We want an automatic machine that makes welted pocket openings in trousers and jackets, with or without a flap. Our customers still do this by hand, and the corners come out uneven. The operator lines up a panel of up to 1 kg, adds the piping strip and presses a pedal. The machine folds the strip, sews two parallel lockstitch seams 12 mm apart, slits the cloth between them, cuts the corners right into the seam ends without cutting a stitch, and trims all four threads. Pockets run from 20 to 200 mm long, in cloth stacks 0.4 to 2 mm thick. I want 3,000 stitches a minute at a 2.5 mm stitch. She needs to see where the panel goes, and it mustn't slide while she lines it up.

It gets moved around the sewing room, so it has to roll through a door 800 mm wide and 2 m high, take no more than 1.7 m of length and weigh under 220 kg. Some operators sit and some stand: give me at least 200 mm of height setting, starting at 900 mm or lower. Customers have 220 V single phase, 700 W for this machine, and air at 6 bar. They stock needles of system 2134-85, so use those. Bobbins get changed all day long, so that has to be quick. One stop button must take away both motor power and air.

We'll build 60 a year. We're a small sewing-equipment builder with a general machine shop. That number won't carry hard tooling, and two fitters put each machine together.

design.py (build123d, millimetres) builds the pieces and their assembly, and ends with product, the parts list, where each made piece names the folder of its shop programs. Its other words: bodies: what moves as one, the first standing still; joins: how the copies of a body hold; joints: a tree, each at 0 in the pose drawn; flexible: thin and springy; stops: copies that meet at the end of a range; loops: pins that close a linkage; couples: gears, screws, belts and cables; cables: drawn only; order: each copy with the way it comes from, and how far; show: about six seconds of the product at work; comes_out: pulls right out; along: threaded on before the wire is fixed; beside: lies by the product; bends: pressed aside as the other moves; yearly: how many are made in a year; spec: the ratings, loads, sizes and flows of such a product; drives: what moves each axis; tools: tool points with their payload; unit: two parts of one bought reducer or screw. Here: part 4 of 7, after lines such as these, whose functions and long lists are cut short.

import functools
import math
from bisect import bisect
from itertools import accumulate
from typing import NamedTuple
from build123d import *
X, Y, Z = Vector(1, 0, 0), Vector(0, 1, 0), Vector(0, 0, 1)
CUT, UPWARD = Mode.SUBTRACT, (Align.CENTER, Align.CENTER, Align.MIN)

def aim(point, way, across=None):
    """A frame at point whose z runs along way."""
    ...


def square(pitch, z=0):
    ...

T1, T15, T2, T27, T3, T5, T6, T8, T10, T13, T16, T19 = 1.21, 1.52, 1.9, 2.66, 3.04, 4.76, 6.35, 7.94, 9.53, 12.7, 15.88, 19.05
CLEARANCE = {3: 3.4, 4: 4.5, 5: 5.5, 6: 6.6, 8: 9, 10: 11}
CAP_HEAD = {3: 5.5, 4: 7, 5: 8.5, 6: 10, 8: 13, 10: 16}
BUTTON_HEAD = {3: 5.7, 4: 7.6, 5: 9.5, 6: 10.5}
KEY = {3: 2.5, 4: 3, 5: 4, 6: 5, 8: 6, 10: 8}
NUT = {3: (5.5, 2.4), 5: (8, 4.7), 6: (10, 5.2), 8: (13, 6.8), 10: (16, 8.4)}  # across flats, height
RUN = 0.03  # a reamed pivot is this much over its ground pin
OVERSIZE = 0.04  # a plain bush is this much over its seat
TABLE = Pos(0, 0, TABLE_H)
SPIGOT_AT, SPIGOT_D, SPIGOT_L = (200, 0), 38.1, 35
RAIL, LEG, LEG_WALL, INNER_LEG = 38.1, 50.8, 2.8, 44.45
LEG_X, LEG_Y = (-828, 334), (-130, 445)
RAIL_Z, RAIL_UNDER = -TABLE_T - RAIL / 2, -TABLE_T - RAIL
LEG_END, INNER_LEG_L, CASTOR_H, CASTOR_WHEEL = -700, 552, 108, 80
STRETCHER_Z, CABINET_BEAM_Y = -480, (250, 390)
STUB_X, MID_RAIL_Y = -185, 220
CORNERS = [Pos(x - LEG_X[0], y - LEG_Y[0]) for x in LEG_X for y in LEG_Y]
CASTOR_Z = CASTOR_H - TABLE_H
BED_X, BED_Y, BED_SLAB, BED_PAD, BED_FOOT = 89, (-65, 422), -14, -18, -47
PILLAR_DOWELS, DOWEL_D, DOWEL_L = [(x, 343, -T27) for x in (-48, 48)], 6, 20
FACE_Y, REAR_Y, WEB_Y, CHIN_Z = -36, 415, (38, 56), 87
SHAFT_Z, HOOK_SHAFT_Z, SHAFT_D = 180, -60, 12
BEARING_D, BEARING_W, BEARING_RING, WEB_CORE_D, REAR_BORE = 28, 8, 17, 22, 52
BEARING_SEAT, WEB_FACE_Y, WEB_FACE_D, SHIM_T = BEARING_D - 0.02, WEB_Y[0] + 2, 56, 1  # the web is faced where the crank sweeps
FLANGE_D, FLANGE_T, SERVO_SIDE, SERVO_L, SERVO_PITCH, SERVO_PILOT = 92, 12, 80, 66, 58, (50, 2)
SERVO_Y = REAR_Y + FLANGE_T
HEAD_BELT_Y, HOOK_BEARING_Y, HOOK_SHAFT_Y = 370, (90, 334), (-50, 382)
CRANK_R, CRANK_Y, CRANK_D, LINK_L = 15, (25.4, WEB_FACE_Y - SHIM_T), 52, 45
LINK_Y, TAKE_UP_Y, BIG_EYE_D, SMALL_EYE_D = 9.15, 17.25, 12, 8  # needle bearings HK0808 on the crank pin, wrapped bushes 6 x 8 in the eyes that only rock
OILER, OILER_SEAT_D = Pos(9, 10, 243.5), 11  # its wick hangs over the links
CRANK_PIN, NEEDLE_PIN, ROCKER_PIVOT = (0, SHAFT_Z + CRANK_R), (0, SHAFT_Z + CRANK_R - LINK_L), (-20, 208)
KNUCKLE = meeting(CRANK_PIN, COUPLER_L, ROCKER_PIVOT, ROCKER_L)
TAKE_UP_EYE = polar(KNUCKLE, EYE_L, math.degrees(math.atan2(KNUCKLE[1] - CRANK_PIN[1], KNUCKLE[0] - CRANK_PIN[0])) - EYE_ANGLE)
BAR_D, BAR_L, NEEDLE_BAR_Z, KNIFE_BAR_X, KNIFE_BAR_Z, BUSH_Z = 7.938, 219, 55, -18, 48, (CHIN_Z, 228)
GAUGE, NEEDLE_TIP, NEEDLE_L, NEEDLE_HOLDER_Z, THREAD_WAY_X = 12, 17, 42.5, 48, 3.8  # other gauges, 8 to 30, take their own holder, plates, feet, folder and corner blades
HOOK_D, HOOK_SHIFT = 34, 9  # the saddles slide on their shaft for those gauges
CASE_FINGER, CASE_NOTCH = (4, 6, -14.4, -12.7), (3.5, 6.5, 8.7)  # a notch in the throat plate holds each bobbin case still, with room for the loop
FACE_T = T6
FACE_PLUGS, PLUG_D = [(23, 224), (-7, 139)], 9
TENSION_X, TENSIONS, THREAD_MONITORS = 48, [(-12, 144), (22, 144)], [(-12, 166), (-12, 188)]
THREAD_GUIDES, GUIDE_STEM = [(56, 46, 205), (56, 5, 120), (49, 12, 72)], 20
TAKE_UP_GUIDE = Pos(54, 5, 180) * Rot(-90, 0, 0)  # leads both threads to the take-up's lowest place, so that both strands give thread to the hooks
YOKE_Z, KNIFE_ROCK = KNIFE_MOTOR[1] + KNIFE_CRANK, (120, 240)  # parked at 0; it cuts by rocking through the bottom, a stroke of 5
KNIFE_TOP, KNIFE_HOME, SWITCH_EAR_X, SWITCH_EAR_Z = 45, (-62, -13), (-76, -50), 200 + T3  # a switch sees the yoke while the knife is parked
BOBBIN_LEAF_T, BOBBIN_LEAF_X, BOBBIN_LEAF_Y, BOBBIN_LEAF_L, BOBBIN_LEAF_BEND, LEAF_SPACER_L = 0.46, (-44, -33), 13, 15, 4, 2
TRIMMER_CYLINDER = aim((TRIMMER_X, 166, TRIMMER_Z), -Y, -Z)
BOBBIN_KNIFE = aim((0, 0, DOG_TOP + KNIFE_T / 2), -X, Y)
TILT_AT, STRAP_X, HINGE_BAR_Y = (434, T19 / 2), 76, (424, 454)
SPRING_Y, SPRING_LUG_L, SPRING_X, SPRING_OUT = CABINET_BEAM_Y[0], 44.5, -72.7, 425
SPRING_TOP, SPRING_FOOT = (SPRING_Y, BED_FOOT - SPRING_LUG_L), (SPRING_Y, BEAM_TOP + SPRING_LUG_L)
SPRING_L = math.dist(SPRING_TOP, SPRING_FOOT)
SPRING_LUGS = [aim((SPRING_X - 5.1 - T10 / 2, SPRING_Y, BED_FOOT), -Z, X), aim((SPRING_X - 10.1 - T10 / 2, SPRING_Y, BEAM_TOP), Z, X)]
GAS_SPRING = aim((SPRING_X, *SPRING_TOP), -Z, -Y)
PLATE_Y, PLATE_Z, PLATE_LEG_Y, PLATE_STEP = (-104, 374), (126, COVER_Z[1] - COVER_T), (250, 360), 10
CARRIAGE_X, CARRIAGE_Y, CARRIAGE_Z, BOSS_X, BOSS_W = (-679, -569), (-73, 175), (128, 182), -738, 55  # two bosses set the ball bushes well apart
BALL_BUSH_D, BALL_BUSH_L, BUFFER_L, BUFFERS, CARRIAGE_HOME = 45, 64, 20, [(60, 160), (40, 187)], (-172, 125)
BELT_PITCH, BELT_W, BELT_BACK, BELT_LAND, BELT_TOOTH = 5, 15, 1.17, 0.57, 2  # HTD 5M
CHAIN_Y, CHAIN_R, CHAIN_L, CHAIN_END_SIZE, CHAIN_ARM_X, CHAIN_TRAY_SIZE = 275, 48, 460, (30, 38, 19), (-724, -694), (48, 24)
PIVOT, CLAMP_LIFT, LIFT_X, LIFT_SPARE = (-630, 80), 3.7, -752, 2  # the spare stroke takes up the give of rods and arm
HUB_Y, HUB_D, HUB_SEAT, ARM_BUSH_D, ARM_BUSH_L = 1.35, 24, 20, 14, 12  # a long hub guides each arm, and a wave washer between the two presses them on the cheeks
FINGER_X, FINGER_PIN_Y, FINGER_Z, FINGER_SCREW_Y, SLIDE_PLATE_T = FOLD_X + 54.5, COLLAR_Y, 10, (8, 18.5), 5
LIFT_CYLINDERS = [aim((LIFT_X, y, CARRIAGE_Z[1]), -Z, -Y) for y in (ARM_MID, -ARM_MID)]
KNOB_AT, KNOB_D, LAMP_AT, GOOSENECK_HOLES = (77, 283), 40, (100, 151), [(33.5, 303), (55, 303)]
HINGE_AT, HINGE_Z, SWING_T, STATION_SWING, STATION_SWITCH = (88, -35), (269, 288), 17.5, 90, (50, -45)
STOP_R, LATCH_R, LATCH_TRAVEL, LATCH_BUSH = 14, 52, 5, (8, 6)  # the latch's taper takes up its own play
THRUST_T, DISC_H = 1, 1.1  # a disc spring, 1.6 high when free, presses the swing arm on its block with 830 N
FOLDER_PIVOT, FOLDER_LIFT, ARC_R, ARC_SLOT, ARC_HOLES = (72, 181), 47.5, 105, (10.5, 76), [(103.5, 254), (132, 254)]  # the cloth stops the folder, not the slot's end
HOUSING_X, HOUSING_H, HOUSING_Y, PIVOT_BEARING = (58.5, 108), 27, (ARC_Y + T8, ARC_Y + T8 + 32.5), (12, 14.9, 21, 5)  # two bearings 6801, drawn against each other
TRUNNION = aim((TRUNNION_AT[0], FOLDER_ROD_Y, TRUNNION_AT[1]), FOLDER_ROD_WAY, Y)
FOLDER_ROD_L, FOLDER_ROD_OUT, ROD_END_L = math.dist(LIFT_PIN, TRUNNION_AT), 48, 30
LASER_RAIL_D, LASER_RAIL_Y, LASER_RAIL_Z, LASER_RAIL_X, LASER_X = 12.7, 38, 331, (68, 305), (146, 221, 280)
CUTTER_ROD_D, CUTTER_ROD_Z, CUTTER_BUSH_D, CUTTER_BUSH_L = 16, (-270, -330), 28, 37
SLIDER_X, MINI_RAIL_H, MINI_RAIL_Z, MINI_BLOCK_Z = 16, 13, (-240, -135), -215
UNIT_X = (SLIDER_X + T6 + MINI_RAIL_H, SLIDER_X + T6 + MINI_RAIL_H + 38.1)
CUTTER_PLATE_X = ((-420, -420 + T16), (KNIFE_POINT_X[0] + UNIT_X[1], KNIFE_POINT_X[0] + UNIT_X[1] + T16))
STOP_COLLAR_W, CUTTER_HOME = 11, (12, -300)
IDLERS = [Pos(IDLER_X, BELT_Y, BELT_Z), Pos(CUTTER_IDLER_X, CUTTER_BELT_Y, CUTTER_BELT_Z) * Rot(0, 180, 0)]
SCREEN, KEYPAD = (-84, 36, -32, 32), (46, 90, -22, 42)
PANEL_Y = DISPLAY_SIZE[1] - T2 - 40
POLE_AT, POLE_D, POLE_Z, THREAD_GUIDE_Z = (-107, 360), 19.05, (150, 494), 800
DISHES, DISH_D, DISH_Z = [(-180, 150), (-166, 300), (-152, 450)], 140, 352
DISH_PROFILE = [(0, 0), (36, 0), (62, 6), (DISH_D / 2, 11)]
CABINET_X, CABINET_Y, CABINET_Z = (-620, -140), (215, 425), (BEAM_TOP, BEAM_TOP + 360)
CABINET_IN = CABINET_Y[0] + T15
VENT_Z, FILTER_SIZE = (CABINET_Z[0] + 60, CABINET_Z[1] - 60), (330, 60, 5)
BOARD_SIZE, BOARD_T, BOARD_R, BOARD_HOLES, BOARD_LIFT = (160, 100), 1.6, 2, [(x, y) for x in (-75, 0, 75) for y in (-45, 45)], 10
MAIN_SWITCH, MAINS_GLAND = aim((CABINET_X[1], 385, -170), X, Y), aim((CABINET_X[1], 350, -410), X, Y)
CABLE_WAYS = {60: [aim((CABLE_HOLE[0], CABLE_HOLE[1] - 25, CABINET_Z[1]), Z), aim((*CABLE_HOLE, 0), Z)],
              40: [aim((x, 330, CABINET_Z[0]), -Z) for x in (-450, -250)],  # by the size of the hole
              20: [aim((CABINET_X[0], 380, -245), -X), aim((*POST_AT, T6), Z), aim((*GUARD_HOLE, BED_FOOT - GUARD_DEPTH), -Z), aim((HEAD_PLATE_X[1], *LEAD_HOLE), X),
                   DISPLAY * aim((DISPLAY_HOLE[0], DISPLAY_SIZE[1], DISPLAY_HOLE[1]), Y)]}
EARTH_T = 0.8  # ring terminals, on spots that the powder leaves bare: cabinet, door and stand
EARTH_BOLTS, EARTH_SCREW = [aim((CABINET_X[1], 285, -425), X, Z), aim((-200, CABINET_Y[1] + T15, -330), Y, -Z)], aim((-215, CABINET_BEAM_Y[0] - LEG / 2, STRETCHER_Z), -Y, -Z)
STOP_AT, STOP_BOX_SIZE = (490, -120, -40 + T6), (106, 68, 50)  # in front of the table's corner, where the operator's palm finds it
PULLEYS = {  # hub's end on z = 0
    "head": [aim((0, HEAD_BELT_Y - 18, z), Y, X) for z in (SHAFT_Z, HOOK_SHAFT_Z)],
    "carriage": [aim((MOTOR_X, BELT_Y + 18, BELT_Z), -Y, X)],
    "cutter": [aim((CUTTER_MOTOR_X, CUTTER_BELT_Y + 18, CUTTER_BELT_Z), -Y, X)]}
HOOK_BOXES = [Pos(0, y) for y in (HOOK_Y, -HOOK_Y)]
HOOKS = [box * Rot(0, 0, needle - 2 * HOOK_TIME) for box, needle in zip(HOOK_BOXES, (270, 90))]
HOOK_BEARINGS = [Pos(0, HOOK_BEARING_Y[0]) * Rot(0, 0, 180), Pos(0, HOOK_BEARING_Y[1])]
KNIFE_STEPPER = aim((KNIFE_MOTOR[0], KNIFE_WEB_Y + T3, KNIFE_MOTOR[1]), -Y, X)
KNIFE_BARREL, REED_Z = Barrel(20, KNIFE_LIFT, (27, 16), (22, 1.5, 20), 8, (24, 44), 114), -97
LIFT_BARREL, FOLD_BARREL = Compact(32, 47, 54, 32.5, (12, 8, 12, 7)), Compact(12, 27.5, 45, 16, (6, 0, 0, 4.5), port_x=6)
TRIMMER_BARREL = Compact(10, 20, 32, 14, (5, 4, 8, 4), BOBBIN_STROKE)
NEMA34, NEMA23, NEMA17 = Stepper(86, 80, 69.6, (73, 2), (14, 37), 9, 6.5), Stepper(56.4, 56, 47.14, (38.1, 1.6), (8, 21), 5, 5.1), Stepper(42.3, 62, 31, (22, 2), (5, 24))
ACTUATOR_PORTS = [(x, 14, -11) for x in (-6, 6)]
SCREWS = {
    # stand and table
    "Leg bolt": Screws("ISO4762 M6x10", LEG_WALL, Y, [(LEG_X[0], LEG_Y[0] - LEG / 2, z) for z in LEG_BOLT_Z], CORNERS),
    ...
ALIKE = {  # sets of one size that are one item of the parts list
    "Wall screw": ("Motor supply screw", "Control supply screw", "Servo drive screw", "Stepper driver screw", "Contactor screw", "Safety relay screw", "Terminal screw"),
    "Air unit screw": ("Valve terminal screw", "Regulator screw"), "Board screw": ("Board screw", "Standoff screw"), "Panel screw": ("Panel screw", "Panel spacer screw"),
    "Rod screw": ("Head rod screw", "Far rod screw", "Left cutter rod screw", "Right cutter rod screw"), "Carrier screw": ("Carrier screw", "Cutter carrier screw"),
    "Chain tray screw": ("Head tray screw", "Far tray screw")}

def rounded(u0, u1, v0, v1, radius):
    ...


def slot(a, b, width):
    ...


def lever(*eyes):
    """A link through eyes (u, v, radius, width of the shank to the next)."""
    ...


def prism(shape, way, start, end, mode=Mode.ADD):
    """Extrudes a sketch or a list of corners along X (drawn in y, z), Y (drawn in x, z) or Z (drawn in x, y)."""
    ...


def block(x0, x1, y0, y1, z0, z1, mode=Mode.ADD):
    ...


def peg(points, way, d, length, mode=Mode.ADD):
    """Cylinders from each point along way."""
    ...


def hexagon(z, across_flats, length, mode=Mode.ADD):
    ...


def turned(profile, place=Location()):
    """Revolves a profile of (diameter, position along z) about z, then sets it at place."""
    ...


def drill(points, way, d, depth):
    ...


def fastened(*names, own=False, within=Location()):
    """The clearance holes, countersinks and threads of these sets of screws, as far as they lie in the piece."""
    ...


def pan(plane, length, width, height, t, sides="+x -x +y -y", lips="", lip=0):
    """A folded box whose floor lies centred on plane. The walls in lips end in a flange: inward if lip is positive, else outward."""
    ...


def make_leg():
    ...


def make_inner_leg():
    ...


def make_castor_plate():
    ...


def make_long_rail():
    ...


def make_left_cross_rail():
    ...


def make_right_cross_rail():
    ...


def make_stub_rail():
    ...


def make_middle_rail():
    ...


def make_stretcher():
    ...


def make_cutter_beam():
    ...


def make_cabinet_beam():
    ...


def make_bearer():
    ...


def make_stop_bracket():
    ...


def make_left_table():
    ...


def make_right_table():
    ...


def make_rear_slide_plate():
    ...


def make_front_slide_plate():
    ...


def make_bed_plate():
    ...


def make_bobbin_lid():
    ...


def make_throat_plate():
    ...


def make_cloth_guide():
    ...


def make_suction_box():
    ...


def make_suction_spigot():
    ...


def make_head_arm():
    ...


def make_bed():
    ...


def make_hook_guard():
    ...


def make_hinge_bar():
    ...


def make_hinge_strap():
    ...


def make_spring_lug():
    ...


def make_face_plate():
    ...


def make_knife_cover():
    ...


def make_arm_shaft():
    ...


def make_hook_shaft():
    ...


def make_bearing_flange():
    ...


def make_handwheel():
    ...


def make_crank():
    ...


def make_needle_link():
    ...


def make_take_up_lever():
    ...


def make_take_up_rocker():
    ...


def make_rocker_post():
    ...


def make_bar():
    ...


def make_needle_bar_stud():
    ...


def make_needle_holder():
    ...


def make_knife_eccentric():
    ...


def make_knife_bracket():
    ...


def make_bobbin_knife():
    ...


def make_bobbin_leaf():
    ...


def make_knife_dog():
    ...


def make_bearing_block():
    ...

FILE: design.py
def make_pole_arm():
    top = DISH_Z
    with BuildPart() as arm:  # carries the dishes; a second one at the top of the pole guides the threads
        prism(lever((*DISHES[0], 14, 24), (*DISHES[1], 14, 24), (*DISHES[2], 14)), Z, top - T6, top)
        prism(lever((*POLE_AT, 23, 30), (*[(a + b) / 2 for a, b in zip(*DISHES[1:])], 11)), Z, top - T6, top)
        drill([(*POLE_AT, top)], -Z, POLE_D + 0.45, T6)
        drill([(x, y, top) for x, y in DISHES], -Z, CLEARANCE[6], T6)
        fastened("Pole collar screw")
    return arm.part


def make_thread_dish():
    with BuildPart() as dish:
        with BuildSketch(Plane.XZ):
            with BuildLine():
                inside = Polyline(*[(r, z + T1) for r, z in DISH_PROFILE])
                offset(inside, T1, side=Side.RIGHT, closed=True)
            make_face()
        revolve(axis=Axis.Z)
        drill([(0, 0, 0)], Z, CLEARANCE[6], T1)
    return dish.part


def make_cone_spindle():
    with BuildPart() as spindle:
        turned([(0, T1), (24, T1), (24, 36), (19, 38), (16, 116), (12, 120), (0, 120)])
        fastened("Spindle screw", own=True)
    return spindle.part


# ---- Cabinet
def make_cabinet():
    (x0, x1), (y0, y1), (z0, z1) = CABINET_X, CABINET_Y, CABINET_Z
    with BuildPart() as cabinet:
        pan(Plane(origin=((x0 + x1) / 2, y0, (z0 + z1) / 2), x_dir=X, z_dir=Y), x1 - x0, z1 - z0 + 4 * T15, y1 - y0, T15, "+x -x", lips="+x -x", lip=20)
        drill(SCREWS["Door screw"].heads, -Y, 5.4, 2 * T15)  # clinch nuts
        drill([CABLE_WAYS[20][0].position], X, 20, T15)
        drill([MAIN_SWITCH.position], -X, 22.5, T15)
        drill([MAINS_GLAND.position], -X, 16.3, T15)
        fastened("Motor supply screw", "Control supply screw", "Servo drive screw", "Stepper driver screw", "Contactor screw", "Terminal screw", "Standoff screw",
                 "Safety relay screw", "Valve terminal screw", "Regulator screw", "Earth bolt")
    return cabinet.part


def cabinet_end(z, hole):
    with BuildPart() as plate:
        prism(rounded(CABINET_X[0] + T15, CABINET_X[1] - T15, CABINET_IN, CABINET_Y[1] - T15, T15), Z, z, z + T15)
        with Locations(*CABLE_WAYS[hole]):
            Cylinder(hole / 2, 2 * T15, mode=CUT)
        fastened("Cabinet bolt")
    return plate.part


def make_cabinet_floor():
    return cabinet_end(CABINET_Z[0], 40)


def make_cabinet_roof():
    return cabinet_end(CABINET_Z[1] - T15, 60)


def make_cabinet_door():
    with BuildPart() as door:
        prism(rounded(*CABINET_X, *CABINET_Z, 4), Y, CABINET_Y[1], CABINET_Y[1] + T15)
        with BuildSketch(Plane.XZ.offset(-CABINET_Y[1])):
            with Locations(*[(sum(CABINET_X) / 2, z) for z in VENT_Z]):
                with GridLocations(110, 12, 3, 4):
                    SlotOverall(90, 5)
        extrude(amount=-T15, mode=CUT)
        fastened("Door screw", "Earth bolt")
    return door.part


def make_io_board():
    with BuildPart() as board:
        prism(rounded(-BOARD_SIZE[0] / 2, BOARD_SIZE[0] / 2, -BOARD_SIZE[1] / 2, BOARD_SIZE[1] / 2, BOARD_R), Z, 0, BOARD_T)
        drill([(x, y, 0) for x, y in BOARD_HOLES], Z, 3.2, BOARD_T)
    return board.part


# ---- Bought parts, to their catalogue sizes
@functools.cache
def make_screw(size):
    kind, (m, length) = size.split()[0], map(int, size.split(" M")[1].split("x"))
    heads = {"ISO4762": [(m, 0), (CAP_HEAD[m], 0), (CAP_HEAD[m], 0.9 * m), (CAP_HEAD[m] - 0.2 * m, m)],
             "ISO7380": [(m, 0), (BUTTON_HEAD.get(m, 0), 0), (BUTTON_HEAD.get(m, 0), 0.1 * m), (1.5 * m, 0.35 * m), (0.9 * m, 0.55 * m)],
             "ISO10642": [(m, -0.62 * m), (2.24 * m, 0)],
             "DIN653": [(m, 0), (4 * m - 1, 0), (4 * m, 0.5), (4 * m, 4.5), (4 * m - 1, 5)]}
    head = heads.get(kind, [(m, 0)])
    with BuildPart() as screw:
        turned([(0, -length), (0.8 * m, -length), (m, 0.1 * m - length), *head, (0, head[-1][1])])
        if kind not in ("DIN653", "ROD"):
            hexagon(head[-1][1] - 0.4 * m, {"ISO4762": KEY[m], "ISO4026": m / 2}.get(kind, 0.63 * m), m, CUT)
    return screw.part


def make_nut(m, thin=False):
    across_flats, height = NUT[m][0], m / 2 if thin else NUT[m][1]
    with BuildPart() as nut:
        hexagon(0, across_flats, height)
        drill([(0, 0, 0)], Z, m, height)
    return nut.part


def make_ring(bore, outside, length):
    """A bush, washer, spacer or bearing ring."""
    with BuildPart() as ring:
        turned([(bore, 0), (outside, 0), (outside, length), (bore, length)])
    return ring.part


def make_flanged_bush():
    with BuildPart() as bush:
        turned([(SHAFT_D + RUN, 1), (20, 1), (20, 0), (ARM_BUSH_D + OVERSIZE, 0), (ARM_BUSH_D + OVERSIZE, 1 - ARM_BUSH_L), (SHAFT_D + RUN, 1 - ARM_BUSH_L)])
    return bush.part


def make_disc_spring():
    with BuildPart() as spring:
        turned([(12.2, DISC_H - 0.9), (25, 0), (25, 0.9), (12.2, DISC_H)])
    return spring.part


def make_dowel(d, length):
    with BuildPart() as dowel:
        turned([(0, 0), (0.8 * d, 0), (d, 0.1 * d), (d, length - 0.1 * d), (0.8 * d, length), (0, length)])
    return dowel.part


def make_shoulder_screw(d, length, m, thread, head_d, head_h):
    """Sold with the shoulder's length to order, in tenths; set with thread lock."""
    with BuildPart() as screw:
        turned([(0, -thread), (m, -thread), (m, 0), (d - 0.02, 0), (d - 0.02, length), (head_d, length), (head_d, length + head_h), (0, length + head_h)])
        hexagon(length + head_h / 3, d / 2, head_h, CUT)
    return screw.part


def make_standoff(length):
    with BuildPart() as standoff:
        hexagon(0, 5.5, length)
        drill([(0, 0, 0)], Z, 3, length)
    return standoff.part


def make_clinch_nut():
    with BuildPart() as nut:
        turned([(4, -0.9), (5.4, -0.9), (5.4, 0), (7.9, 0), (7.9, 2), (4, 2)])
    return nut.part


def make_castor_fork():
    with BuildPart() as fork:
        turned([(0, -12), (44, -12), (44, 0), (12, 0), (12, 25), (0, 25)])
        for y in (-19.5, 17):
            prism([(-14, -12), (14, -12), (42, -67.5, 8), (26, -81.5, 8)], Y, y, y + 2.5)
        peg([(30, -19.5, CASTOR_WHEEL / 2 - CASTOR_H)], Y, 8, 39)
        prism([(14, -8), (14, -12), (79, -22), (79, -19)], Y, -12, 12)  # brake pedal
    return fork.part


def make_castor_wheel():
    with BuildPart() as wheel:
        turned([(8.1, -16.8), (20, -16.8), (20, -15), (CASTOR_WHEEL - 6, -15), (CASTOR_WHEEL, -10.5), (CASTOR_WHEEL, 10.5), (CASTOR_WHEEL - 6, 15), (20, 15), (20, 16.8), (8.1, 16.8)],
               aim((30, 0, CASTOR_WHEEL / 2 - CASTOR_H), Y))
    return wheel.part


def make_tube_plug():
    with BuildPart() as plug:  # the ribs and barbs of plugs and cable bushes stand 0.5 over their holes; they are drawn as pressed
        prism(rounded(-RAIL / 2, RAIL / 2, -RAIL / 2, RAIL / 2, 1.5 * T5), Z, 0, 3)
        prism(rounded(T5 - RAIL / 2, RAIL / 2 - T5, T5 - RAIL / 2, RAIL / 2 - T5, 0.5 * T5), Z, -10, 0)
        prism(rounded(-12, 12, -12, 12, 2), Z, -10, 0, CUT)
    return plug.part


def make_cable_bush(hole):
    with BuildPart() as bush:
        turned([(hole - 4, -8), (hole - 1, -8), (hole, -6), (hole, 0), (hole + 4, 0), (hole + 3, 1.5), (hole - 4, 1.5)])
    return bush.part


def make_cable_seal(hole):
    with BuildPart() as seal:  # its slits close round the cables; they are not drawn
        peg([(0, 0, -7)], Z, hole - 4, 8)
    return seal.part


def make_filter_mat():
    length, width, thickness = FILTER_SIZE
    with BuildPart() as mat:
        prism(rounded(-length / 2, length / 2, -width / 2, width / 2, 4), Y, -thickness, 0)
    return mat.part


def make_round_plug(d, hole=0):
    with BuildPart() as plug:
        turned([(hole, -12), (d - 2 * T2 - 1, -12), (d - 2 * T2, -10), (d - 2 * T2, 0), (d, 0), (d - 1, 2), (hole, 2)])
    return plug.part


def make_rubber_plug():
    with BuildPart() as plug:
        turned([(0, -6), (PLUG_D, -6), (PLUG_D, 0), (PLUG_D + 3, 0), (PLUG_D + 1, 1.5), (0, 1.5)])
    return plug.part


def make_servo():
    with BuildPart() as case:
        prism(rounded(-SERVO_SIDE / 2, SERVO_SIDE / 2, -SERVO_SIDE / 2, SERVO_SIDE / 2, 8), Z, 0, SERVO_L)
        block(-SERVO_SIDE / 2 - 14, 0, -15, 15, 20, 50)  # power and encoder socket
        drill([(0, 0, 0)], Z, 20.2, SERVO_L)
        drill([(0, 0, 0)], Z, SERVO_PILOT[0] + RUN, SERVO_PILOT[1] + 0.5)
        drill([(0, 0, 4)], Z, 44.6, SERVO_L - 8)
        drill(square(SERVO_PITCH), Z, CLEARANCE[5], SERVO_L)
    return case.part


def make_servo_rotor():
    with BuildPart() as rotor:
        turned([(SHAFT_D, SHIM_T), (20, SHIM_T), (20, 4.2), (44, 4.2), (44, SERVO_L - 4.2), (20, SERVO_L - 4.2), (20, SERVO_L + 2), (SHAFT_D, SERVO_L + 2)])
    return rotor.part


def make_stepper(size):
    half = size.side / 2
    with BuildPart() as case:
        prism(rounded(-half, half, -half, half, 4), Z, -size.length, 0)
        peg([(0, 0, 0)], Z, *size.pilot)
        block(-8, 8, 0, half + 6, 4 - size.length, 14 - size.length)  # socket
        drill([(0, 0, 6 - size.length)], Z, half + 0.4, size.length - 12)
        drill([(0, 0, -7)], Z, size.shaft[0] + 0.1, 10)
        if size.flange:
            drill(square(size.pitch), -Z, size.hole, size.flange)
            drill(square(size.side - 6, -size.flange), -Z, 1.42 * (size.side - 6 - size.pitch) + 2 * size.hole, size.length)
        else:
            drill(square(size.pitch), -Z, 3, 4.5)
    return case.part


def make_stepper_rotor(size):
    (d, length), core = size.shaft, size.side / 2
    with BuildPart() as rotor:
        turned([(0, 6.1 - size.length), (core, 6.1 - size.length), (core, -6.1), (d, -6.1), (d, length), (0, length)])
        block(-d, d, size.flat, d, 4, length, CUT)
    return rotor.part


def toothed_wheel(teeth, z, flanged=True):
    """An HTD 5M rim, its middle at z."""
    radius = teeth * BELT_PITCH / (2 * math.pi) - BELT_LAND
    with BuildSketch() as rim:
        Circle(radius)
        with PolarLocations(radius, teeth, start_angle=180 / teeth):
            Polygon((1, 2.2), (-2.2, 0.9), (-2.2, -0.9), (1, -2.2), align=None, mode=CUT)
    prism(rim.sketch, Z, z - 10, z + 10)
    if flanged:
        peg([(0, 0, z - 10), (0, 0, z + 8.5)], Z, round(2 * radius + 5), 1.5)


def make_pulley(teeth, bore, m, flanged=True):
    with BuildPart() as pulley:
        toothed_wheel(teeth, 18, flanged)
        peg([(0, 0, 0)], Z, teeth + 3, 8)
        drill([(0, 0, 0)], Z, bore + 0.02, 28)
        drill([(0, 0, 4)], Y, m, teeth)
    return pulley.part


def make_idler():
    with BuildPart() as idler:
        toothed_wheel(20, 0)
        drill([(0, 0, -10)], Z, 14.1, 20)
        drill([(0, 0, -6.1)], Z, 20.1, 12.2)
    return idler.part


def make_idler_hub():
    with BuildPart() as hub:
        turned([(8.1, -12), (14, -12), (14, -6), (20, -6), (20, 6), (14, 6), (14, 12), (8.1, 12)])
    return hub.part

def make_belt(teeth, span):
    """An HTD 5M belt over two like pulleys, span apart."""
    radius, half = teeth * BELT_PITCH / (2 * math.pi), span + teeth * BELT_PITCH / 2

    def spot(s, inward):
        turn = max(s % half - span, 0) / radius
        x, y = min(s % half, span) + (radius - inward) * math.sin(turn), (radius - inward) * math.cos(turn)
        return (x, y) if s < half else (span - x, -y)

    tooth = [(-1.55, BELT_LAND - 0.05), (-0.7, BELT_LAND + BELT_TOOTH), (0.7, BELT_LAND + BELT_TOOTH), (1.55, BELT_LAND - 0.05)]
    with BuildPart() as belt:
        prism(slot((0, 0), (span, 0), 2 * (radius + BELT_BACK)), Z, -BELT_W / 2, BELT_W / 2)
        prism([spot((k + 0.5) * BELT_PITCH + u, h) for k in range(round(2 * half / BELT_PITCH)) for u, h in tooth], Z, -BELT_W / 2, BELT_W / 2, CUT)
    return belt.part


def make_hook_box():
    with BuildPart() as case:
        block(-20, 20, -15, 15, HOOK_SHAFT_Z - 16, BED_PAD - 6)
        for x in (-39, 18.5):
            block(x, x + 20.5, -14, 14, BED_PAD - 6, BED_PAD)
        drill([(0, -15, HOOK_SHAFT_Z)], Y, 18.1, 30)
        drill([(0, -10.1, HOOK_SHAFT_Z)], Y, 24.1, 20.2)
        drill([(0, 0, HOOK_SHAFT_Z)], Z, 8.1, 40)
        drill([(0, 0, HOOK_SHAFT_Z)], Z, 14.1, 18.1)
        for x, _, z in SCREWS["Hook box screw"].heads:
            prism(slot((x, -HOOK_SHIFT), (x, HOOK_SHIFT), CLEARANCE[5]), Z, z, BED_PAD, CUT)
    return case.part


def make_hook_box_input():
    with BuildPart() as sleeve:
        turned([(SHAFT_D, -19), (18, -19), (18, -10), (24, -10), (24, 10), (18, 10), (18, 19), (SHAFT_D, 19)], aim((0, 0, HOOK_SHAFT_Z), Y))
    return sleeve.part


def make_hook():
    with BuildPart() as hook:  # its point lies on +x, and leads
        turned([(0, -47.8), (14, -47.8), (14, -42), (8, -42), (8, BED_PAD - 5.9), (24, BED_PAD - 5.9), (24, -21), (HOOK_D, -19), (HOOK_D, -5), (28, -5), (28, -11), (30.1, -11), (30.1, -12.5),
                (28, -12.5), (28, -16), (0, -16)])
        prism([(9.5, -10), (20, 4), (20, 12), (4, 12)], Z, -10, -5, CUT)
        prism([(9.5, -10), (20, -10), (20, 4)], Z, -10, -6.2, CUT)
    return hook.part


def make_bobbin_case():
    x0, x1, y0, y1 = CASE_FINGER
    with BuildPart() as case:  # with its bobbin; its rib rides in the hook's race
        turned([(0, -15.5), (27, -15.5), (27, -12.47), (30.04, -12.47), (30.04, -11.03), (27, -11.03), (27, -5), (22.5, -5), (22.5, -7), (22, -7), (22, -5.5), (5, -5.5), (5, -4.5), (0, -4.5)])
        block(x0, x1, y1 + 0.5, y1 + 2, -6, -3.5)
        prism([(y0, -4.7), (y1 + 2, -4.7), (y1 + 2, -3.5), (y1, -3.5), (y1, -1.2), (y0, -1.2)], X, x0, x1)
    return case.part


def make_needle():
    with BuildPart() as needle:
        turned([(0, 0), (1, 3), (1, 27), (2, 30), (2, NEEDLE_L), (0, NEEDLE_L)])
        drill([(0, -1, 3.8)], Y, 0.4, 2)  # it is threaded toward its hook
    return needle.part


def make_tension():
    with BuildPart() as tension:  # the coil in front of its discs opens them
        turned([(0, -12), (6, -12), (6, 0), (16, 0), (16, 3), (22, 3), (20, 5), (22, 7), (16, 7), (16, 19), (5, 19), (5, 30), (0, 30)])
    return tension.part


def make_tension_knob():
    with BuildPart() as knob:
        turned([(5, 19), (20, 19), (20, 22), (16, 24), (15, 33), (0, 33), (0, 30), (5, 30)])
    return knob.part


def make_thread_monitor():
    with BuildPart() as monitor:
        turned([(0, -12), (6, -12), (6, 0), (18, 0), (18, 8), (10, 10), (10, 12), (16, 14), (0, 15)])
    return monitor.part


def make_oiler():
    with BuildPart() as oiler:
        turned([(0, -13), (2.5, -13), (2.5, -9), (6, -9), (6, 0), (10, 0), (10, 11), (8, 12), (0, 12)])
        turned([(0, 0), (7, 0), (7, 7), (9, 7), (9, 21), (7, 22), (0, 22)], aim((0, 0, 6.5), X))
    return oiler.part


def make_thread_guide():
    with BuildPart() as guide:
        peg([(-GUIDE_STEM, 0, 0)], X, 4, GUIDE_STEM - 3)
        peg([(0, 0, -2.5)], Z, 8, 5)
        drill([(0, 0, -2.5)], Z, 4, 5)
    return guide.part


def make_gas_spring_tube():
    with BuildPart() as part:
        turned([(0, 14), (19, 14), (22, 15.5), (22, 228), (18, 230), (10.1, 230), (10.1, 208), (19, 208), (19, 20), (0, 20)])
        prism(lever((0, 0, 9, 12), (0, 9, 6)), Y, -5, 5)
        drill([(0, -5, 0)], Y, 8.1, 10)
    return part.part


def make_gas_spring_rod():
    head = SPRING_OUT - 40
    with BuildPart() as part:  # drawn fully out, with its release head and lever
        turned([(0, 200), (18.9, 200), (18.9, 208), (10, 208), (10, head), (0, head)])
        prism([(-11, head), (11, head), (11, head + 48, 8), (-11, head + 48, 8)], Y, -10, 10)
        block(11, 70, -4, 4, head + 24, head + 28)
        block(50, 70, -9, 9, head + 24, head + 28)
        drill([(0, -10, SPRING_OUT)], Y, 8.1, 20)
    return part.part


def make_latch_body():
    with BuildPart() as body:
        peg([(0, 0, -17)], Z, 10, 17)
        hexagon(0, 13, 6)
        drill([(0, 0, -17)], Z, 5.03, 23)
        drill([(0, 0, -12)], Z, 7, 3 + LATCH_TRAVEL)
    return body.part


def make_latch_pin():
    with BuildPart() as pin:
        turned([(0, -22), (3.97, -22), (4.97, -17), (4.97, -12), (6.9, -12), (6.9, -9), (4.97, -9), (4.97, 6.3), (13, 6.3), (14, 13), (21, 18), (21, 21), (14, 25), (0, 26.3)])
    return pin.part


def make_latch_bush():
    d, length = LATCH_BUSH
    with BuildPart() as bush:
        turned([(4.88, 0), (d, 0), (d, -length), (4.88 - length / 5, -length)])
    return bush.part


def make_ring_terminal():
    with BuildPart() as terminal:
        prism(lever((0, 0, 5, 4.5), (14, 0, 2.5)), Z, 0, EARTH_T)
        drill([(0, 0, 0)], Z, 5.3, EARTH_T)
    return terminal.part


def make_air_plug():
    with BuildPart() as plug:
        turned([(7.2, 0), (16, 0), (16, 22), (12, 22), (12, 32), (9.5, 34), (12, 37), (10, 42), (7.2, 42)], aim((0, 0, 8), X))
    return plug.part


def make_barrel(size):
    (cap_d, cap_l), (nose_d, _, nose_l), end = size.cap, size.nose, -size.length
    with BuildPart() as barrel:
        turned([(size.rod + 0.06, nose_l), (nose_d, nose_l), (nose_d, 0), (cap_d, 0), (cap_d, -cap_l), (size.bore + 1.3, -cap_l), (size.bore + 1.3, end + cap_l), (cap_d, end + cap_l), (cap_d, end),
                (0, end), (0, end + cap_l), (size.bore, end + cap_l), (size.bore, end + cap_l + size.stroke + 10), (size.rod + 0.06, end + cap_l + size.stroke + 10)])
        block(-size.rod / 2 - 1, size.rod / 2 + 1, -nose_d / 2, nose_d / 2, end - 14, end)  # rear eye
        drill([(-nose_d, 0, end - 7)], X, size.rod, 2 * nose_d)
        if size == KNIFE_BARREL:  # the reed switch on its band
            turned([(size.bore + 1, REED_Z + 8), (size.bore + 3, REED_Z + 8), (size.bore + 3, REED_Z + 14), (size.bore + 1, REED_Z + 14)])
            block(-18, -10.5, -3, 3, REED_Z, REED_Z + 22)
        drill(size.ports, Y, 9, 2)
        drill(size.ports, -Y, 5, 4)
    return barrel.part


def make_barrel_rod(size):
    back = size.cap[1] - size.length
    with BuildPart() as part:
        turned([(0, back), (size.bore - 0.06, back), (size.bore - 0.06, back + 10), (size.rod, back + 10), (size.rod, size.tip[1]), (0, size.tip[1])])
    return part.part


def make_compact_barrel(size):
    half = size.side / 2
    with BuildPart() as barrel:
        prism(rounded(-half, half, -half, half, 3), Z, 0, size.length)
        drill([(0, 0, 14)], Z, size.bore, size.stroke + 8)
        drill([(0, 0, 14)], Z, size.rod[0] + 0.06, size.length)
        if size == TRIMMER_BARREL:
            drill(SCREWS["Trimmer screw"].heads, -X, CLEARANCE[3], size.side)
        else:
            drill(square(size.pitch), Z, 6 if size == LIFT_BARREL else CLEARANCE[3], size.length)
        if size == FOLD_BARREL:  # the rail of its table, and its side holes
            prism([(-2.5, half), (2.5, half), (3.5, half + 4.5), (-3.5, half + 4.5)], Z, 0, size.length)
            drill([(-size.port_x, -half, z) for z in (12, size.length - 12)], Y, 7, 3)
        drill(size.ports, Y, 5, 5)
        for x in (-half, half - 3):
            block(x, x + 3, -2, 2, 0, size.length, CUT)  # sensor grooves
    return barrel.part


def make_compact_rod(size):
    d, m, stud, out = size.rod
    half, end = size.side / 2, size.length + out
    with BuildPart() as part:
        turned([(0, 14), (size.bore - 0.06, 14), (size.bore - 0.06, 22), (d, 22), (d, end), (0, end)])
        if size == FOLD_BARREL:  # its table runs on a ball rail, which takes the finger's moment
            block(-8, 8, half + 1, half + 8.5, 0, end + SLIDE_PLATE_T)
            prism([(-2.53, half), (2.53, half), (3.54, half + 4.53), (-3.54, half + 4.53)], Z, 0, end, CUT)
            block(-4.5, 4.5, -5, half + 2, end, end + SLIDE_PLATE_T)
            drill([(0, y, end) for y in FINGER_SCREW_Y], Z, 3, SLIDE_PLATE_T)
        else:
            peg([(0, 0, end)], Z, m, stud)
    return part.part


def make_flap_actuator():
    with BuildPart() as case:
        peg([(0, 0, 0)], -Z, 30, 23)
        block(-11, 11, 0, 14, -17, -5)
        block(-11, 11, 14, 16, -23, 0, CUT)
        drill([(0, 0, 0)], -Z, 4.06, 10)
        drill([(0, 0, -8)], -Z, 12.1, 11)
        drill([(x, 0, 0) for x in (-11, 11)], -Z, 3, 7)
        drill(ACTUATOR_PORTS, -Y, 5, 5)
    return case.part


def make_flap_actuator_shaft():
    with BuildPart() as part:
        turned([(0, -18.9), (12, -18.9), (12, -8.1), (4, -8.1), (4, 24), (0, 24)])
        block(-3, -1.5, -3, 3, 15, 24, CUT)
    return part.part


def make_elbow(throttled=False):
    with BuildPart() as elbow:
        turned([(0, -3.5), (5, -3.5), (5, 0), (8, 0), (8, 14), (0, 14)])
        if throttled:  # its setting screw
            peg([(0, 0, 13)], Z, 5, 6)
        peg([(0, 0, 10)], X, 8, 14)
        drill([(2, 0, 10)], X, 4, 12)
        drill([(0, 0, -3.5)], Z, 2.4, 14.5)
        drill([(0, 0, 10)], X, 2.4, 3)
    return elbow.part


def make_distributor():
    with BuildPart() as part:
        prism(rounded(-10, 10, -40, 40, 2), Z, 0, 18)
        drill([(0, y, 0) for y in (-34, 34)], Z, CLEARANCE[4], 18)
        drill([(-10, 12 * k - 24, z) for k in range(5) for z in (5, 13)], X, 4, 20)
    return part.part


def make_chain_end():
    length, width, height = CHAIN_END_SIZE
    with BuildPart() as end:
        prism(rounded(-width / 2, width / 2, 0, height, 2), X, -length / 2, length / 2)
        drill([(-length / 2, 0, height / 2)], X, 16.5, length)
        drill(SCREWS["Chain end screw"].heads, -Z, CLEARANCE[3], height)
    return end.part


def make_rod_end():
    with BuildPart() as eye:
        peg([(0, -3.4, 0)], Y, 18, 6.8)
        turned([(0, -ROD_END_L), (11, -ROD_END_L), (11, -25), (10, -25), (10, -12), (6, -8), (0, -8)])
        Sphere(6.38, mode=CUT)
        drill([(0, 0, -ROD_END_L)], Z, 6, 14)
    return eye.part


def make_rod_end_ball():
    with BuildPart() as ball:
        Sphere(6.35)
        Box(14, 9, 14, mode=Mode.INTERSECT)
        drill([(0, -5, 0)], Y, 6, 10)
    return ball.part


def make_stop_collar():
    with BuildPart() as collar:
        turned([(CUTTER_ROD_D + RUN, 0), (34, 0), (34, STOP_COLLAR_W), (CUTTER_ROD_D + RUN, STOP_COLLAR_W)])
        drill([(0, 0, STOP_COLLAR_W / 2)], X, 6, 17)
    return collar.part


def make_buffer():
    with BuildPart() as buffer:
        turned([(0, -15), (6, -15), (6, 0), (20, 0), (20, BUFFER_L - 2), (16, BUFFER_L), (0, BUFFER_L)])
    return buffer.part


def make_proximity_switch():
    with BuildPart() as switch:
        turned([(0, -45), (5, -45), (5, -40), (8, -40), (8, 0), (0, 0)])
    return switch.part


def make_mini_rail():
    with BuildPart() as rail:
        block(UNIT_X[0] - 8, UNIT_X[0], -6, 6, *MINI_RAIL_Z)
        for y in (-6, 5):
            block(UNIT_X[0] - 6.5, UNIT_X[0] - 4.5, y, y + 1, *MINI_RAIL_Z, CUT)
        drill(SCREWS["Knife rail screw"].heads, X, 3.5, 4)
        drill(SCREWS["Knife rail screw"].heads, -X, 6, 5)
    return rail.part


def make_mini_block():
    x0, (z0, z1) = UNIT_X[0] - MINI_RAIL_H, (MINI_BLOCK_Z - 17, MINI_BLOCK_Z + 17)
    with BuildPart() as part:
        block(x0, x0 + 10, -13.5, 13.5, z0, z1)
        block(UNIT_X[0] - 8.03, UNIT_X[0], -6.03, 6.03, z0, z1, CUT)
        for y in (-6.03, 5.03):
            block(UNIT_X[0] - 6.47, UNIT_X[0] - 4.53, y, y + 1, z0, z1)
        drill([(x0, y, z) for _, y, z in SCREWS["Slider screw"].heads], X, 3, 4.5)
    return part.part


def make_ball_knob():
    with BuildPart() as knob:
        turned([(0, -16), (8, -16), (8, 0), (18, 0), (18, 4), (0, 4)])
        with Locations((0, 0, KNOB_D / 2)):
            Sphere(KNOB_D / 2)
    return knob.part


def make_photocell():
    with BuildPart() as cell:
        prism(rounded(-8, 8, 0, 32, 2), Z, 0, 12)
        drill(SCREWS["Photocell bolt"].heads, -Z, CLEARANCE[3], 9)
        drill(SCREWS["Photocell bolt"].heads, Z, 6, 3)  # the heads lie flush, and the open flap passes
        drill([(0, 0, 6)], Y, 7, 1)
    return cell.part


def make_lamp():
    with BuildPart() as lamp:
        prism([(-8, -8, 1), (8, -16, 1), (8, 20, 2), (-8, 20, 2)], Z, 0, 12)  # its slanted face looks at the needles
        drill(SCREWS["Lamp screw"].heads, -Z, CLEARANCE[3], 12)
    return lamp.part


def make_laser():
    with BuildPart() as laser:
        turned([(0, -29), (5, -29), (5, -30), (10, -30), (10, 18), (6, 20), (0, 20)], Pos(0, -LASER_RAIL_Y))
    return laser.part


def make_screen():
    x0, x1, z0, z1 = SCREEN
    with BuildPart() as screen:
        block(x0 - 8, x1 + 8, PANEL_Y, PANEL_Y + 16, z0 - 8, z1 + 8)
        prism(rounded(x0 + 0.5, x1 - 0.5, z0 + 0.5, z1 - 0.5, 2), Y, PANEL_Y - 1.5, PANEL_Y)
    return screen.part


def make_keypad():
    x0, x1, z0, z1 = KEYPAD
    with BuildPart() as keypad:
        prism(rounded(*KEYPAD, 2), Y, PANEL_Y - T2 - 1, PANEL_Y - T2)
        with BuildSketch(Plane.XZ.offset(T2 + 1 - PANEL_Y)):
            with Locations(((x0 + x1) / 2, z0 + 26)):
                with GridLocations(13, 12, 3, 4):
                    RectangleRounded(10, 9, 1.5)
            with Locations(((x0 + x1) / 2, z1 - 8)):
                RectangleRounded(36, 9, 1.5)
        extrude(amount=0.6)
    return keypad.part


def make_cone_core():
    with BuildPart() as core:
        turned([(24.3, T1), (36, T1), (30, 125), (20, 125), (24.3, 40)])
    return core.part


def make_cone_thread():
    with BuildPart() as thread:
        turned([(36, T1), (64, T1), (56, 116), (30.45, 116)])
    return thread.part


def make_mains_plug():
    with BuildPart() as plug:
        turned([(0, 0), (12, 0), (20, 15), (36, 28), (36, 50), (0, 50)], aim((0, 0, 18), X))
        peg([(50, y, 18) for y in (-9.5, 9.5)], X, 4.8, 19)
    return plug.part


def make_unit(size, screws):
    """A supply, drive or contactor with a terminal row, screwed on from behind."""
    width, height, depth = size
    with BuildPart() as unit:
        prism(rounded(-width / 2, width / 2, -height / 2, height / 2, 1.5), Z, 0, depth)
        block(-width / 2, width / 2, height / 2 - 12, height / 2, depth - 12, depth, CUT)
        drill([(width * k / 7, height / 2 - 12, depth - 6) for k in range(-2, 3)], -Y, 3, 6)
        drill([(x, y, 0) for x, y, _ in SCREWS[screws].heads], Z, 4, 8)
    return unit.part


def make_valve_terminal():
    with BuildPart() as valves:
        prism(rounded(-70, 70, -40, 40, 2), Z, 0, 22)
        with Locations((0, 0, 22)):
            with GridLocations(11.5, 1, 10, 1):
                Box(10.5, 76, 32, align=UPWARD)
        drill([(11.5 * (k - 4.5), 40, z) for k in range(10) for z in (6, 15)], -Y, 4, 10)
        drill([(x, -40, 12) for x in (-50, 50)], Y, 8, 10)  # its plug and its air inlet
        drill([(x, y, 0) for x, y, _ in SCREWS["Valve terminal screw"].heads], Z, 4, 8)
    return valves.part


def make_regulator():
    with BuildPart() as unit:
        block(-35, 35, 10, 50, 0, 44)
        peg([(-12, 10, 22)], -Y, 36, 75)  # bowl
        peg([(-12, 50, 22)], Y, 28, 20)  # knob
        peg([(-12, 30, 44)], Z, 40, 16)  # gauge
        drill([(x, 30, 22) for x in (-35, 27)], X, 8, 8)
        drill([(x, y, 0) for x, y, _ in SCREWS["Regulator screw"].heads], Z, 4, 8)
    return unit.part


def make_main_switch():
    with BuildPart() as switch:
        block(-24, 24, -24, 24, -T15 - 50, -T15)
        peg([(0, 0, -T15)], Z, 22, 9)
    return switch.part


def make_main_switch_handle():
    with BuildPart() as handle:
        prism(rounded(-24, 24, -24, 24, 4), Z, 0, 11)
        prism(slot((0, -14), (0, 14), 10), Z, 11, 30)
        drill([(0, 0, 0)], Z, 22, 9)
    return handle.part


def make_gland():
    with BuildPart() as gland:
        turned([(0, -8), (16, -8), (16, 3.5), (15.2, 3.5), (15.2, 5.5), (21.2, 5.5), (21.2, 19), (15.2, 25), (0, 25)])
        hexagon(0, 19, 3.5)
        drill([(0, 0, -8)], Z, 8, 33)
    return gland.part


def make_gland_nut():
    with BuildPart() as nut:
        hexagon(0, 22, 5)
        drill([(0, 0, 0)], Z, 16, 5)
    return nut.part


def make_stop_box():
    length, width, height = STOP_BOX_SIZE
    with BuildPart() as box:
        prism(rounded(-length / 2, length / 2, -width / 2, width / 2, 5), Z, 0, height)
        prism(slot(*[head[:2] for head in SCREWS["Stop box screw"].heads], 14), Z, 0, 4)
        turned([(0, height), (29, height), (29, height + 9), (22, height + 9), (22, height + 8), (0, height + 8)], Pos(30, 0))  # reset button
        drill(SCREWS["Stop box screw"].heads, -Z, CLEARANCE[4], 4)
    return box.part


def make_stop_button():
    with BuildPart() as button:
        turned([(0, 50), (28, 50), (28, 64), (40, 66), (40, 74), (30, 79), (0, 79)], Pos(-19, 0))
    return button.part


def make_blower():
    with BuildPart() as blower:
        prism(rounded(-85, 85, -85, 85, 8), Z, 0, 6)
        turned([(0, 6), (110, 6), (110, 140), (160, 150), (160, 195), (130, 205), (SPIGOT_D, 205), (SPIGOT_D, 235), (32, 235), (32, 170), (0, 170)])
        peg([(0, 55, 172)], X, 36, 100)  # outlet with its silencer
        block(-25, 25, -80, -50, 50, 110)  # terminal box
        drill([(x, y, 0) for x, y, _ in SCREWS["Blower bolt"].heads], Z, CLEARANCE[6], 6)
    return blower.part


def make_pedal():
    with BuildPart() as pedal:
        prism(rounded(-75, 75, -60, 60, 6), Z, 0, 10)
        for x in (-72, 3):
            prism([(-56, 10), (-56, 20, 3), (56, 36, 3), (56, 10)], X, x, x + 69)
    return pedal.part


# ---- Assembly
def placed(piece, *places):
    return [TABLE * place * piece for place in places or [Location()]]


def all_screws(piece):
    """Every screw of one item of the parts list: its set and its place."""
    return [(SCREWS[name], place) for name in ALIKE.get(piece, [piece]) for place in SCREWS[name].places]


def screwed(piece):
    sets, places = zip(*all_screws(piece))
    return placed(make_screw(sets[0].size), *places)


def nuts(name):
    screws = SCREWS[name]
    return placed(make_nut(screws.m), *[place * Pos(0, 0, -screws.grip) * Rot(180, 0, 0) for place in screws.places])


def both(z):
    """The far piece, and the same piece turned over about the height z for the near side."""
    return Location(), Pos(0, 0, 2 * z) * Rot(180, 0, 0)


def along_y(point, y, way=Y):
    return aim((point[0], y, point[1]), way)


SIDES = (1, -1)
LIFT_RODS = [place * Pos(0, 0, LIFT_SPARE) for place in LIFT_CYLINDERS]
FOLDER_ROD_END = TRUNNION * Pos(0, 0, FOLDER_ROD_L) * Rot(0, 0, 90)
BEARINGS = [aim((0, y, SHAFT_Z), Y) for y in (WEB_FACE_Y, SERVO_Y - BEARING_W)] + [place * aim((0, 16 - BEARING_W, HOOK_SHAFT_Z), Y) for place in HOOK_BEARINGS]
TENSION_PLACES = [aim((TENSION_X, y, z), X) for y, z in TENSIONS]
PIVOT_BEARINGS = [along_y(FOLDER_PIVOT, y, Y * s) for y, s in zip(HOUSING_Y, SIDES)]
SERVO = aim((0, SERVO_Y, SHAFT_Z), Y, X)
IDLER_AXLES = [place * aim((0, 0, 0), Y, X) for place in IDLERS]
CASTORS = [corner * Pos(LEG_X[0], LEG_Y[0], CASTOR_Z) * Rot(0, 0, 180 * (k > 1)) for k, corner in enumerate(CORNERS)]
EARTH_TAGS = [place * Pos(0, 0, -T15 - EARTH_T) for place in EARTH_BOLTS] + [EARTH_SCREW]
SWITCHES = [Pos(*CARRIAGE_HOME, CARRIAGE_Z[0] - 1), aim((CUTTER_PLATE_X[0][1] + 10.5, *CUTTER_HOME), X), Pos(*STATION_SWITCH, HINGE_Z[1] - 0.7), aim((*KNIFE_HOME, YOKE_Z + 8), -Z)]
SWITCH_NUTS = [aim((*CARRIAGE_HOME, PLATE_Z[0] - T6), -Z), aim((CUTTER_PLATE_X[0][0], *CUTTER_HOME), -X), aim((*STATION_SWITCH, HINGE_Z[0]), -Z),
               aim((*KNIFE_HOME, SWITCH_EAR_Z), -Z), aim((*KNIFE_HOME, SWITCH_EAR_Z + T3), Z)]
RAIL_ENDS = [aim((x, y + s * LEG / 2, RAIL_Z), Y * s, X) for x in LEG_X for y, s in zip(LEG_Y, (-1, 1))] + [aim((STUB_X, MID_RAIL_Y - RAIL / 2, RAIL_Z), -Y, X)]

if __name__ == "__main__":
    assembly = Compound(children=[
        *placed(make_leg(), *CORNERS),  # Leg
        *placed(make_inner_leg(), *CORNERS),  # Inner leg
        *placed(make_castor_plate(), *CORNERS),  # Castor plate
        *placed(make_castor_fork(), *CASTORS),  # Castor fork
        *placed(make_castor_wheel(), *CASTORS),  # Castor wheel
        *placed(make_long_rail(), *CORNERS[:2]),  # Long rail
        *placed(make_left_cross_rail()),  # Left cross rail
        *placed(make_right_cross_rail()),  # Right cross rail
        *placed(make_stub_rail()),  # Stub rail
        *placed(make_middle_rail()),  # Middle rail
        *placed(make_tube_plug(), *RAIL_ENDS),  # Tube plug
        *placed(make_stretcher(), *CORNERS[::2]),  # Stretcher
        *placed(make_cutter_beam()),  # Cutter beam
        *placed(make_cabinet_beam(), *[Pos(0, y - CABINET_BEAM_Y[0]) for y in CABINET_BEAM_Y]),  # Cabinet beam
        *placed(make_bearer()),  # Bearer
        *placed(make_stop_bracket()),  # Stop bracket
        *placed(make_nut(6, thin=True), *[aim((x, y, RAIL_UNDER - T6), -Z) for x, y, _ in SCREWS["Rest screw"].heads]),  # Rest nut
        *placed(make_left_table()),  # Left table
        *placed(make_right_table()),  # Right table
        *placed(make_rear_slide_plate()),  # Rear slide plate
        *placed(make_front_slide_plate()),  # Front slide plate
        *placed(make_throat_plate()),  # Throat plate
        *placed(make_bed_plate()),  # Bed plate
        *placed(make_bobbin_lid(), Pos(), Rot(0, 0, 180)),  # Bobbin lid
        *placed(make_bobbin_knife(), BOBBIN_KNIFE),  # Bobbin knife
        *placed(make_bobbin_leaf()),  # Bobbin leaf
        *placed(make_ring(CLEARANCE[3], 8, LEAF_SPACER_L), Pos(*SCREWS["Throat plate screw"].heads[0]) * Pos(0, 0, -T27 - LEAF_SPACER_L)),  # Leaf spacer
        *placed(make_knife_dog()),  # Knife dog
        *placed(make_compact_barrel(TRIMMER_BARREL), TRIMMER_CYLINDER),  # Trimmer cylinder
        *placed(make_compact_rod(TRIMMER_BARREL), TRIMMER_CYLINDER),  # Trimmer rod
        *placed(make_cloth_guide()),  # Cloth guide
        *placed(make_suction_box()),  # Suction box
        *placed(make_suction_spigot()),  # Suction spigot
        *placed(make_head_arm()),  # Head arm
        *placed(make_bed()),  # Bed
        *placed(make_dowel(DOWEL_D, DOWEL_L), *[Pos(x, y, z - DOWEL_L / 2) for x, y, z in PILLAR_DOWELS]),  # Pillar dowel
        *placed(make_hook_guard()),  # Hook guard
        *placed(make_hinge_bar()),  # Hinge bar
        *placed(make_hinge_strap(), Pos(), Pos(-2 * (STRAP_X + 0.1) - T13, 0)),  # Hinge strap
        *placed(make_shoulder_screw(10, 13, 8, 12, 16, 7), *[aim((s * STRAP_X, *TILT_AT), X * s) for s in SIDES]),  # Tilt pin
        *placed(make_spring_lug(), *SPRING_LUGS),  # Spring lug
        *placed(make_gas_spring_tube(), GAS_SPRING),  # Gas spring tube
        *placed(make_gas_spring_rod(), GAS_SPRING * Pos(0, 0, SPRING_L - SPRING_OUT)),  # Gas spring rod
        *placed(make_shoulder_screw(8, 10.2, 6, 9, 13, 5), aim((SPRING_X - 5.1, *SPRING_TOP), X)),  # Upper spring pin
        *placed(make_shoulder_screw(8, 20.2, 6, 9, 13, 5), aim((SPRING_X - 10.1, *SPRING_FOOT), X)),  # Lower spring pin
        *placed(make_face_plate()),  # Face plate
        *placed(make_knife_cover()),  # Knife cover
        *placed(make_rubber_plug(), *[along_y(p, FACE_Y - FACE_T, -Y) for p in FACE_PLUGS]),  # Face plug
        *placed(make_oiler(), OILER),  # Oiler
        *placed(make_arm_shaft()),  # Arm shaft
        *placed(make_hook_shaft()),  # Hook shaft
        *placed(make_ring(SHAFT_D - 0.01, BEARING_RING, BEARING_W), *BEARINGS),  # Bearing inner ring
        *placed(make_ring(BEARING_RING + 0.1, BEARING_D, BEARING_W), *BEARINGS),  # Bearing outer ring
        *placed(make_ring(SHAFT_D + 0.05, 16, SHIM_T), *[aim((0, y, SHAFT_Z), Y) for y in (CRANK_Y[1], SERVO_Y)]),  # Shaft shim
        *placed(make_bearing_flange()),  # Bearing flange
        *placed(make_servo(), SERVO),  # Sewing motor
        *placed(make_servo_rotor(), SERVO),  # Sewing motor rotor
        *placed(make_handwheel()),  # Handwheel
        *placed(make_pulley(24, SHAFT_D, 5), PULLEYS["head"][0]),  # Head pulley
        *placed(make_pulley(24, SHAFT_D, 5, flanged=False), PULLEYS["head"][1]),  # Hook pulley
        *placed(make_belt(24, SHAFT_Z - HOOK_SHAFT_Z), aim((0, HEAD_BELT_Y, SHAFT_Z), Y, -Z)),  # Head belt
        *placed(make_bearing_block(), *HOOK_BEARINGS),  # Bearing block
        *placed(make_hook_box(), *HOOK_BOXES),  # Hook box
        *placed(make_hook_box_input(), *HOOK_BOXES),  # Hook box input
        *placed(make_hook(), *HOOKS),  # Hook
        *placed(make_bobbin_case(), HOOK_BOXES[0], HOOK_BOXES[1] * Rot(0, 0, 180)),  # Bobbin case
        *placed(make_crank()),  # Crank
        *placed(make_shoulder_screw(8, 16.4, 6, 9, 13, 2.5), along_y(CRANK_PIN, CRANK_Y[0], -Y)),  # Crank pin
        *placed(make_needle_link()),  # Needle link
        *placed(make_take_up_lever()),  # Take-up lever
        *placed(make_ring(2.5, 4, 7.5), along_y(TAKE_UP_EYE, TAKE_UP_Y)),  # Take-up eyelet
        *placed(make_take_up_rocker()),  # Take-up rocker
        *placed(make_rocker_post()),  # Rocker post
        *placed(make_shoulder_screw(6, 8.3, 4, 6, 10, 2.5), *[along_y(p, TAKE_UP_Y, -Y) for p in (ROCKER_PIVOT, KNUCKLE)]),  # Link pin
        *placed(make_ring(8.01, BIG_EYE_D, 8), *[along_y(CRANK_PIN, y + T8 / 2 - 4) for y in (LINK_Y, TAKE_UP_Y)]),  # Needle bearing
        *placed(make_ring(6 + RUN, SMALL_EYE_D + OVERSIZE, 6), *[along_y(p, LINK_Y + 1) for p in (NEEDLE_PIN, ROCKER_PIVOT, KNUCKLE)]),  # Link bush
        *placed(make_ring(8, 12 + OVERSIZE, 16), *[Pos(x, 0, z) for z in BUSH_Z for x in (0, KNIFE_BAR_X)]),  # Bar bush
        *placed(make_bar(), Pos(0, 0, NEEDLE_BAR_Z), Pos(KNIFE_BAR_X, 0, KNIFE_BAR_Z)),  # Bar
        *placed(make_needle_bar_stud()),  # Needle bar stud
        *placed(make_needle_holder()),  # Needle holder
        *placed(make_needle(), *[Pos(0, s * GAUGE / 2, NEEDLE_TIP) for s in SIDES]),  # Needle
        *placed(make_tension(), *TENSION_PLACES),  # Thread tension
        *placed(make_tension_knob(), *TENSION_PLACES),  # Tension knob
        *placed(make_thread_monitor(), *[aim((TENSION_X, y, z), X) for y, z in THREAD_MONITORS]),  # Thread monitor
        *placed(make_thread_guide(), *[Pos(*p) for p in THREAD_GUIDES], TAKE_UP_GUIDE),  # Thread guide
        *placed(make_knife_bracket()),  # Knife bracket
        *placed(make_stepper(NEMA17), KNIFE_STEPPER),  # Knife motor
        *placed(make_stepper_rotor(NEMA17), KNIFE_STEPPER * Rot(0, 0, 180)),  # Knife motor rotor
        *placed(make_knife_eccentric()),  # Knife eccentric
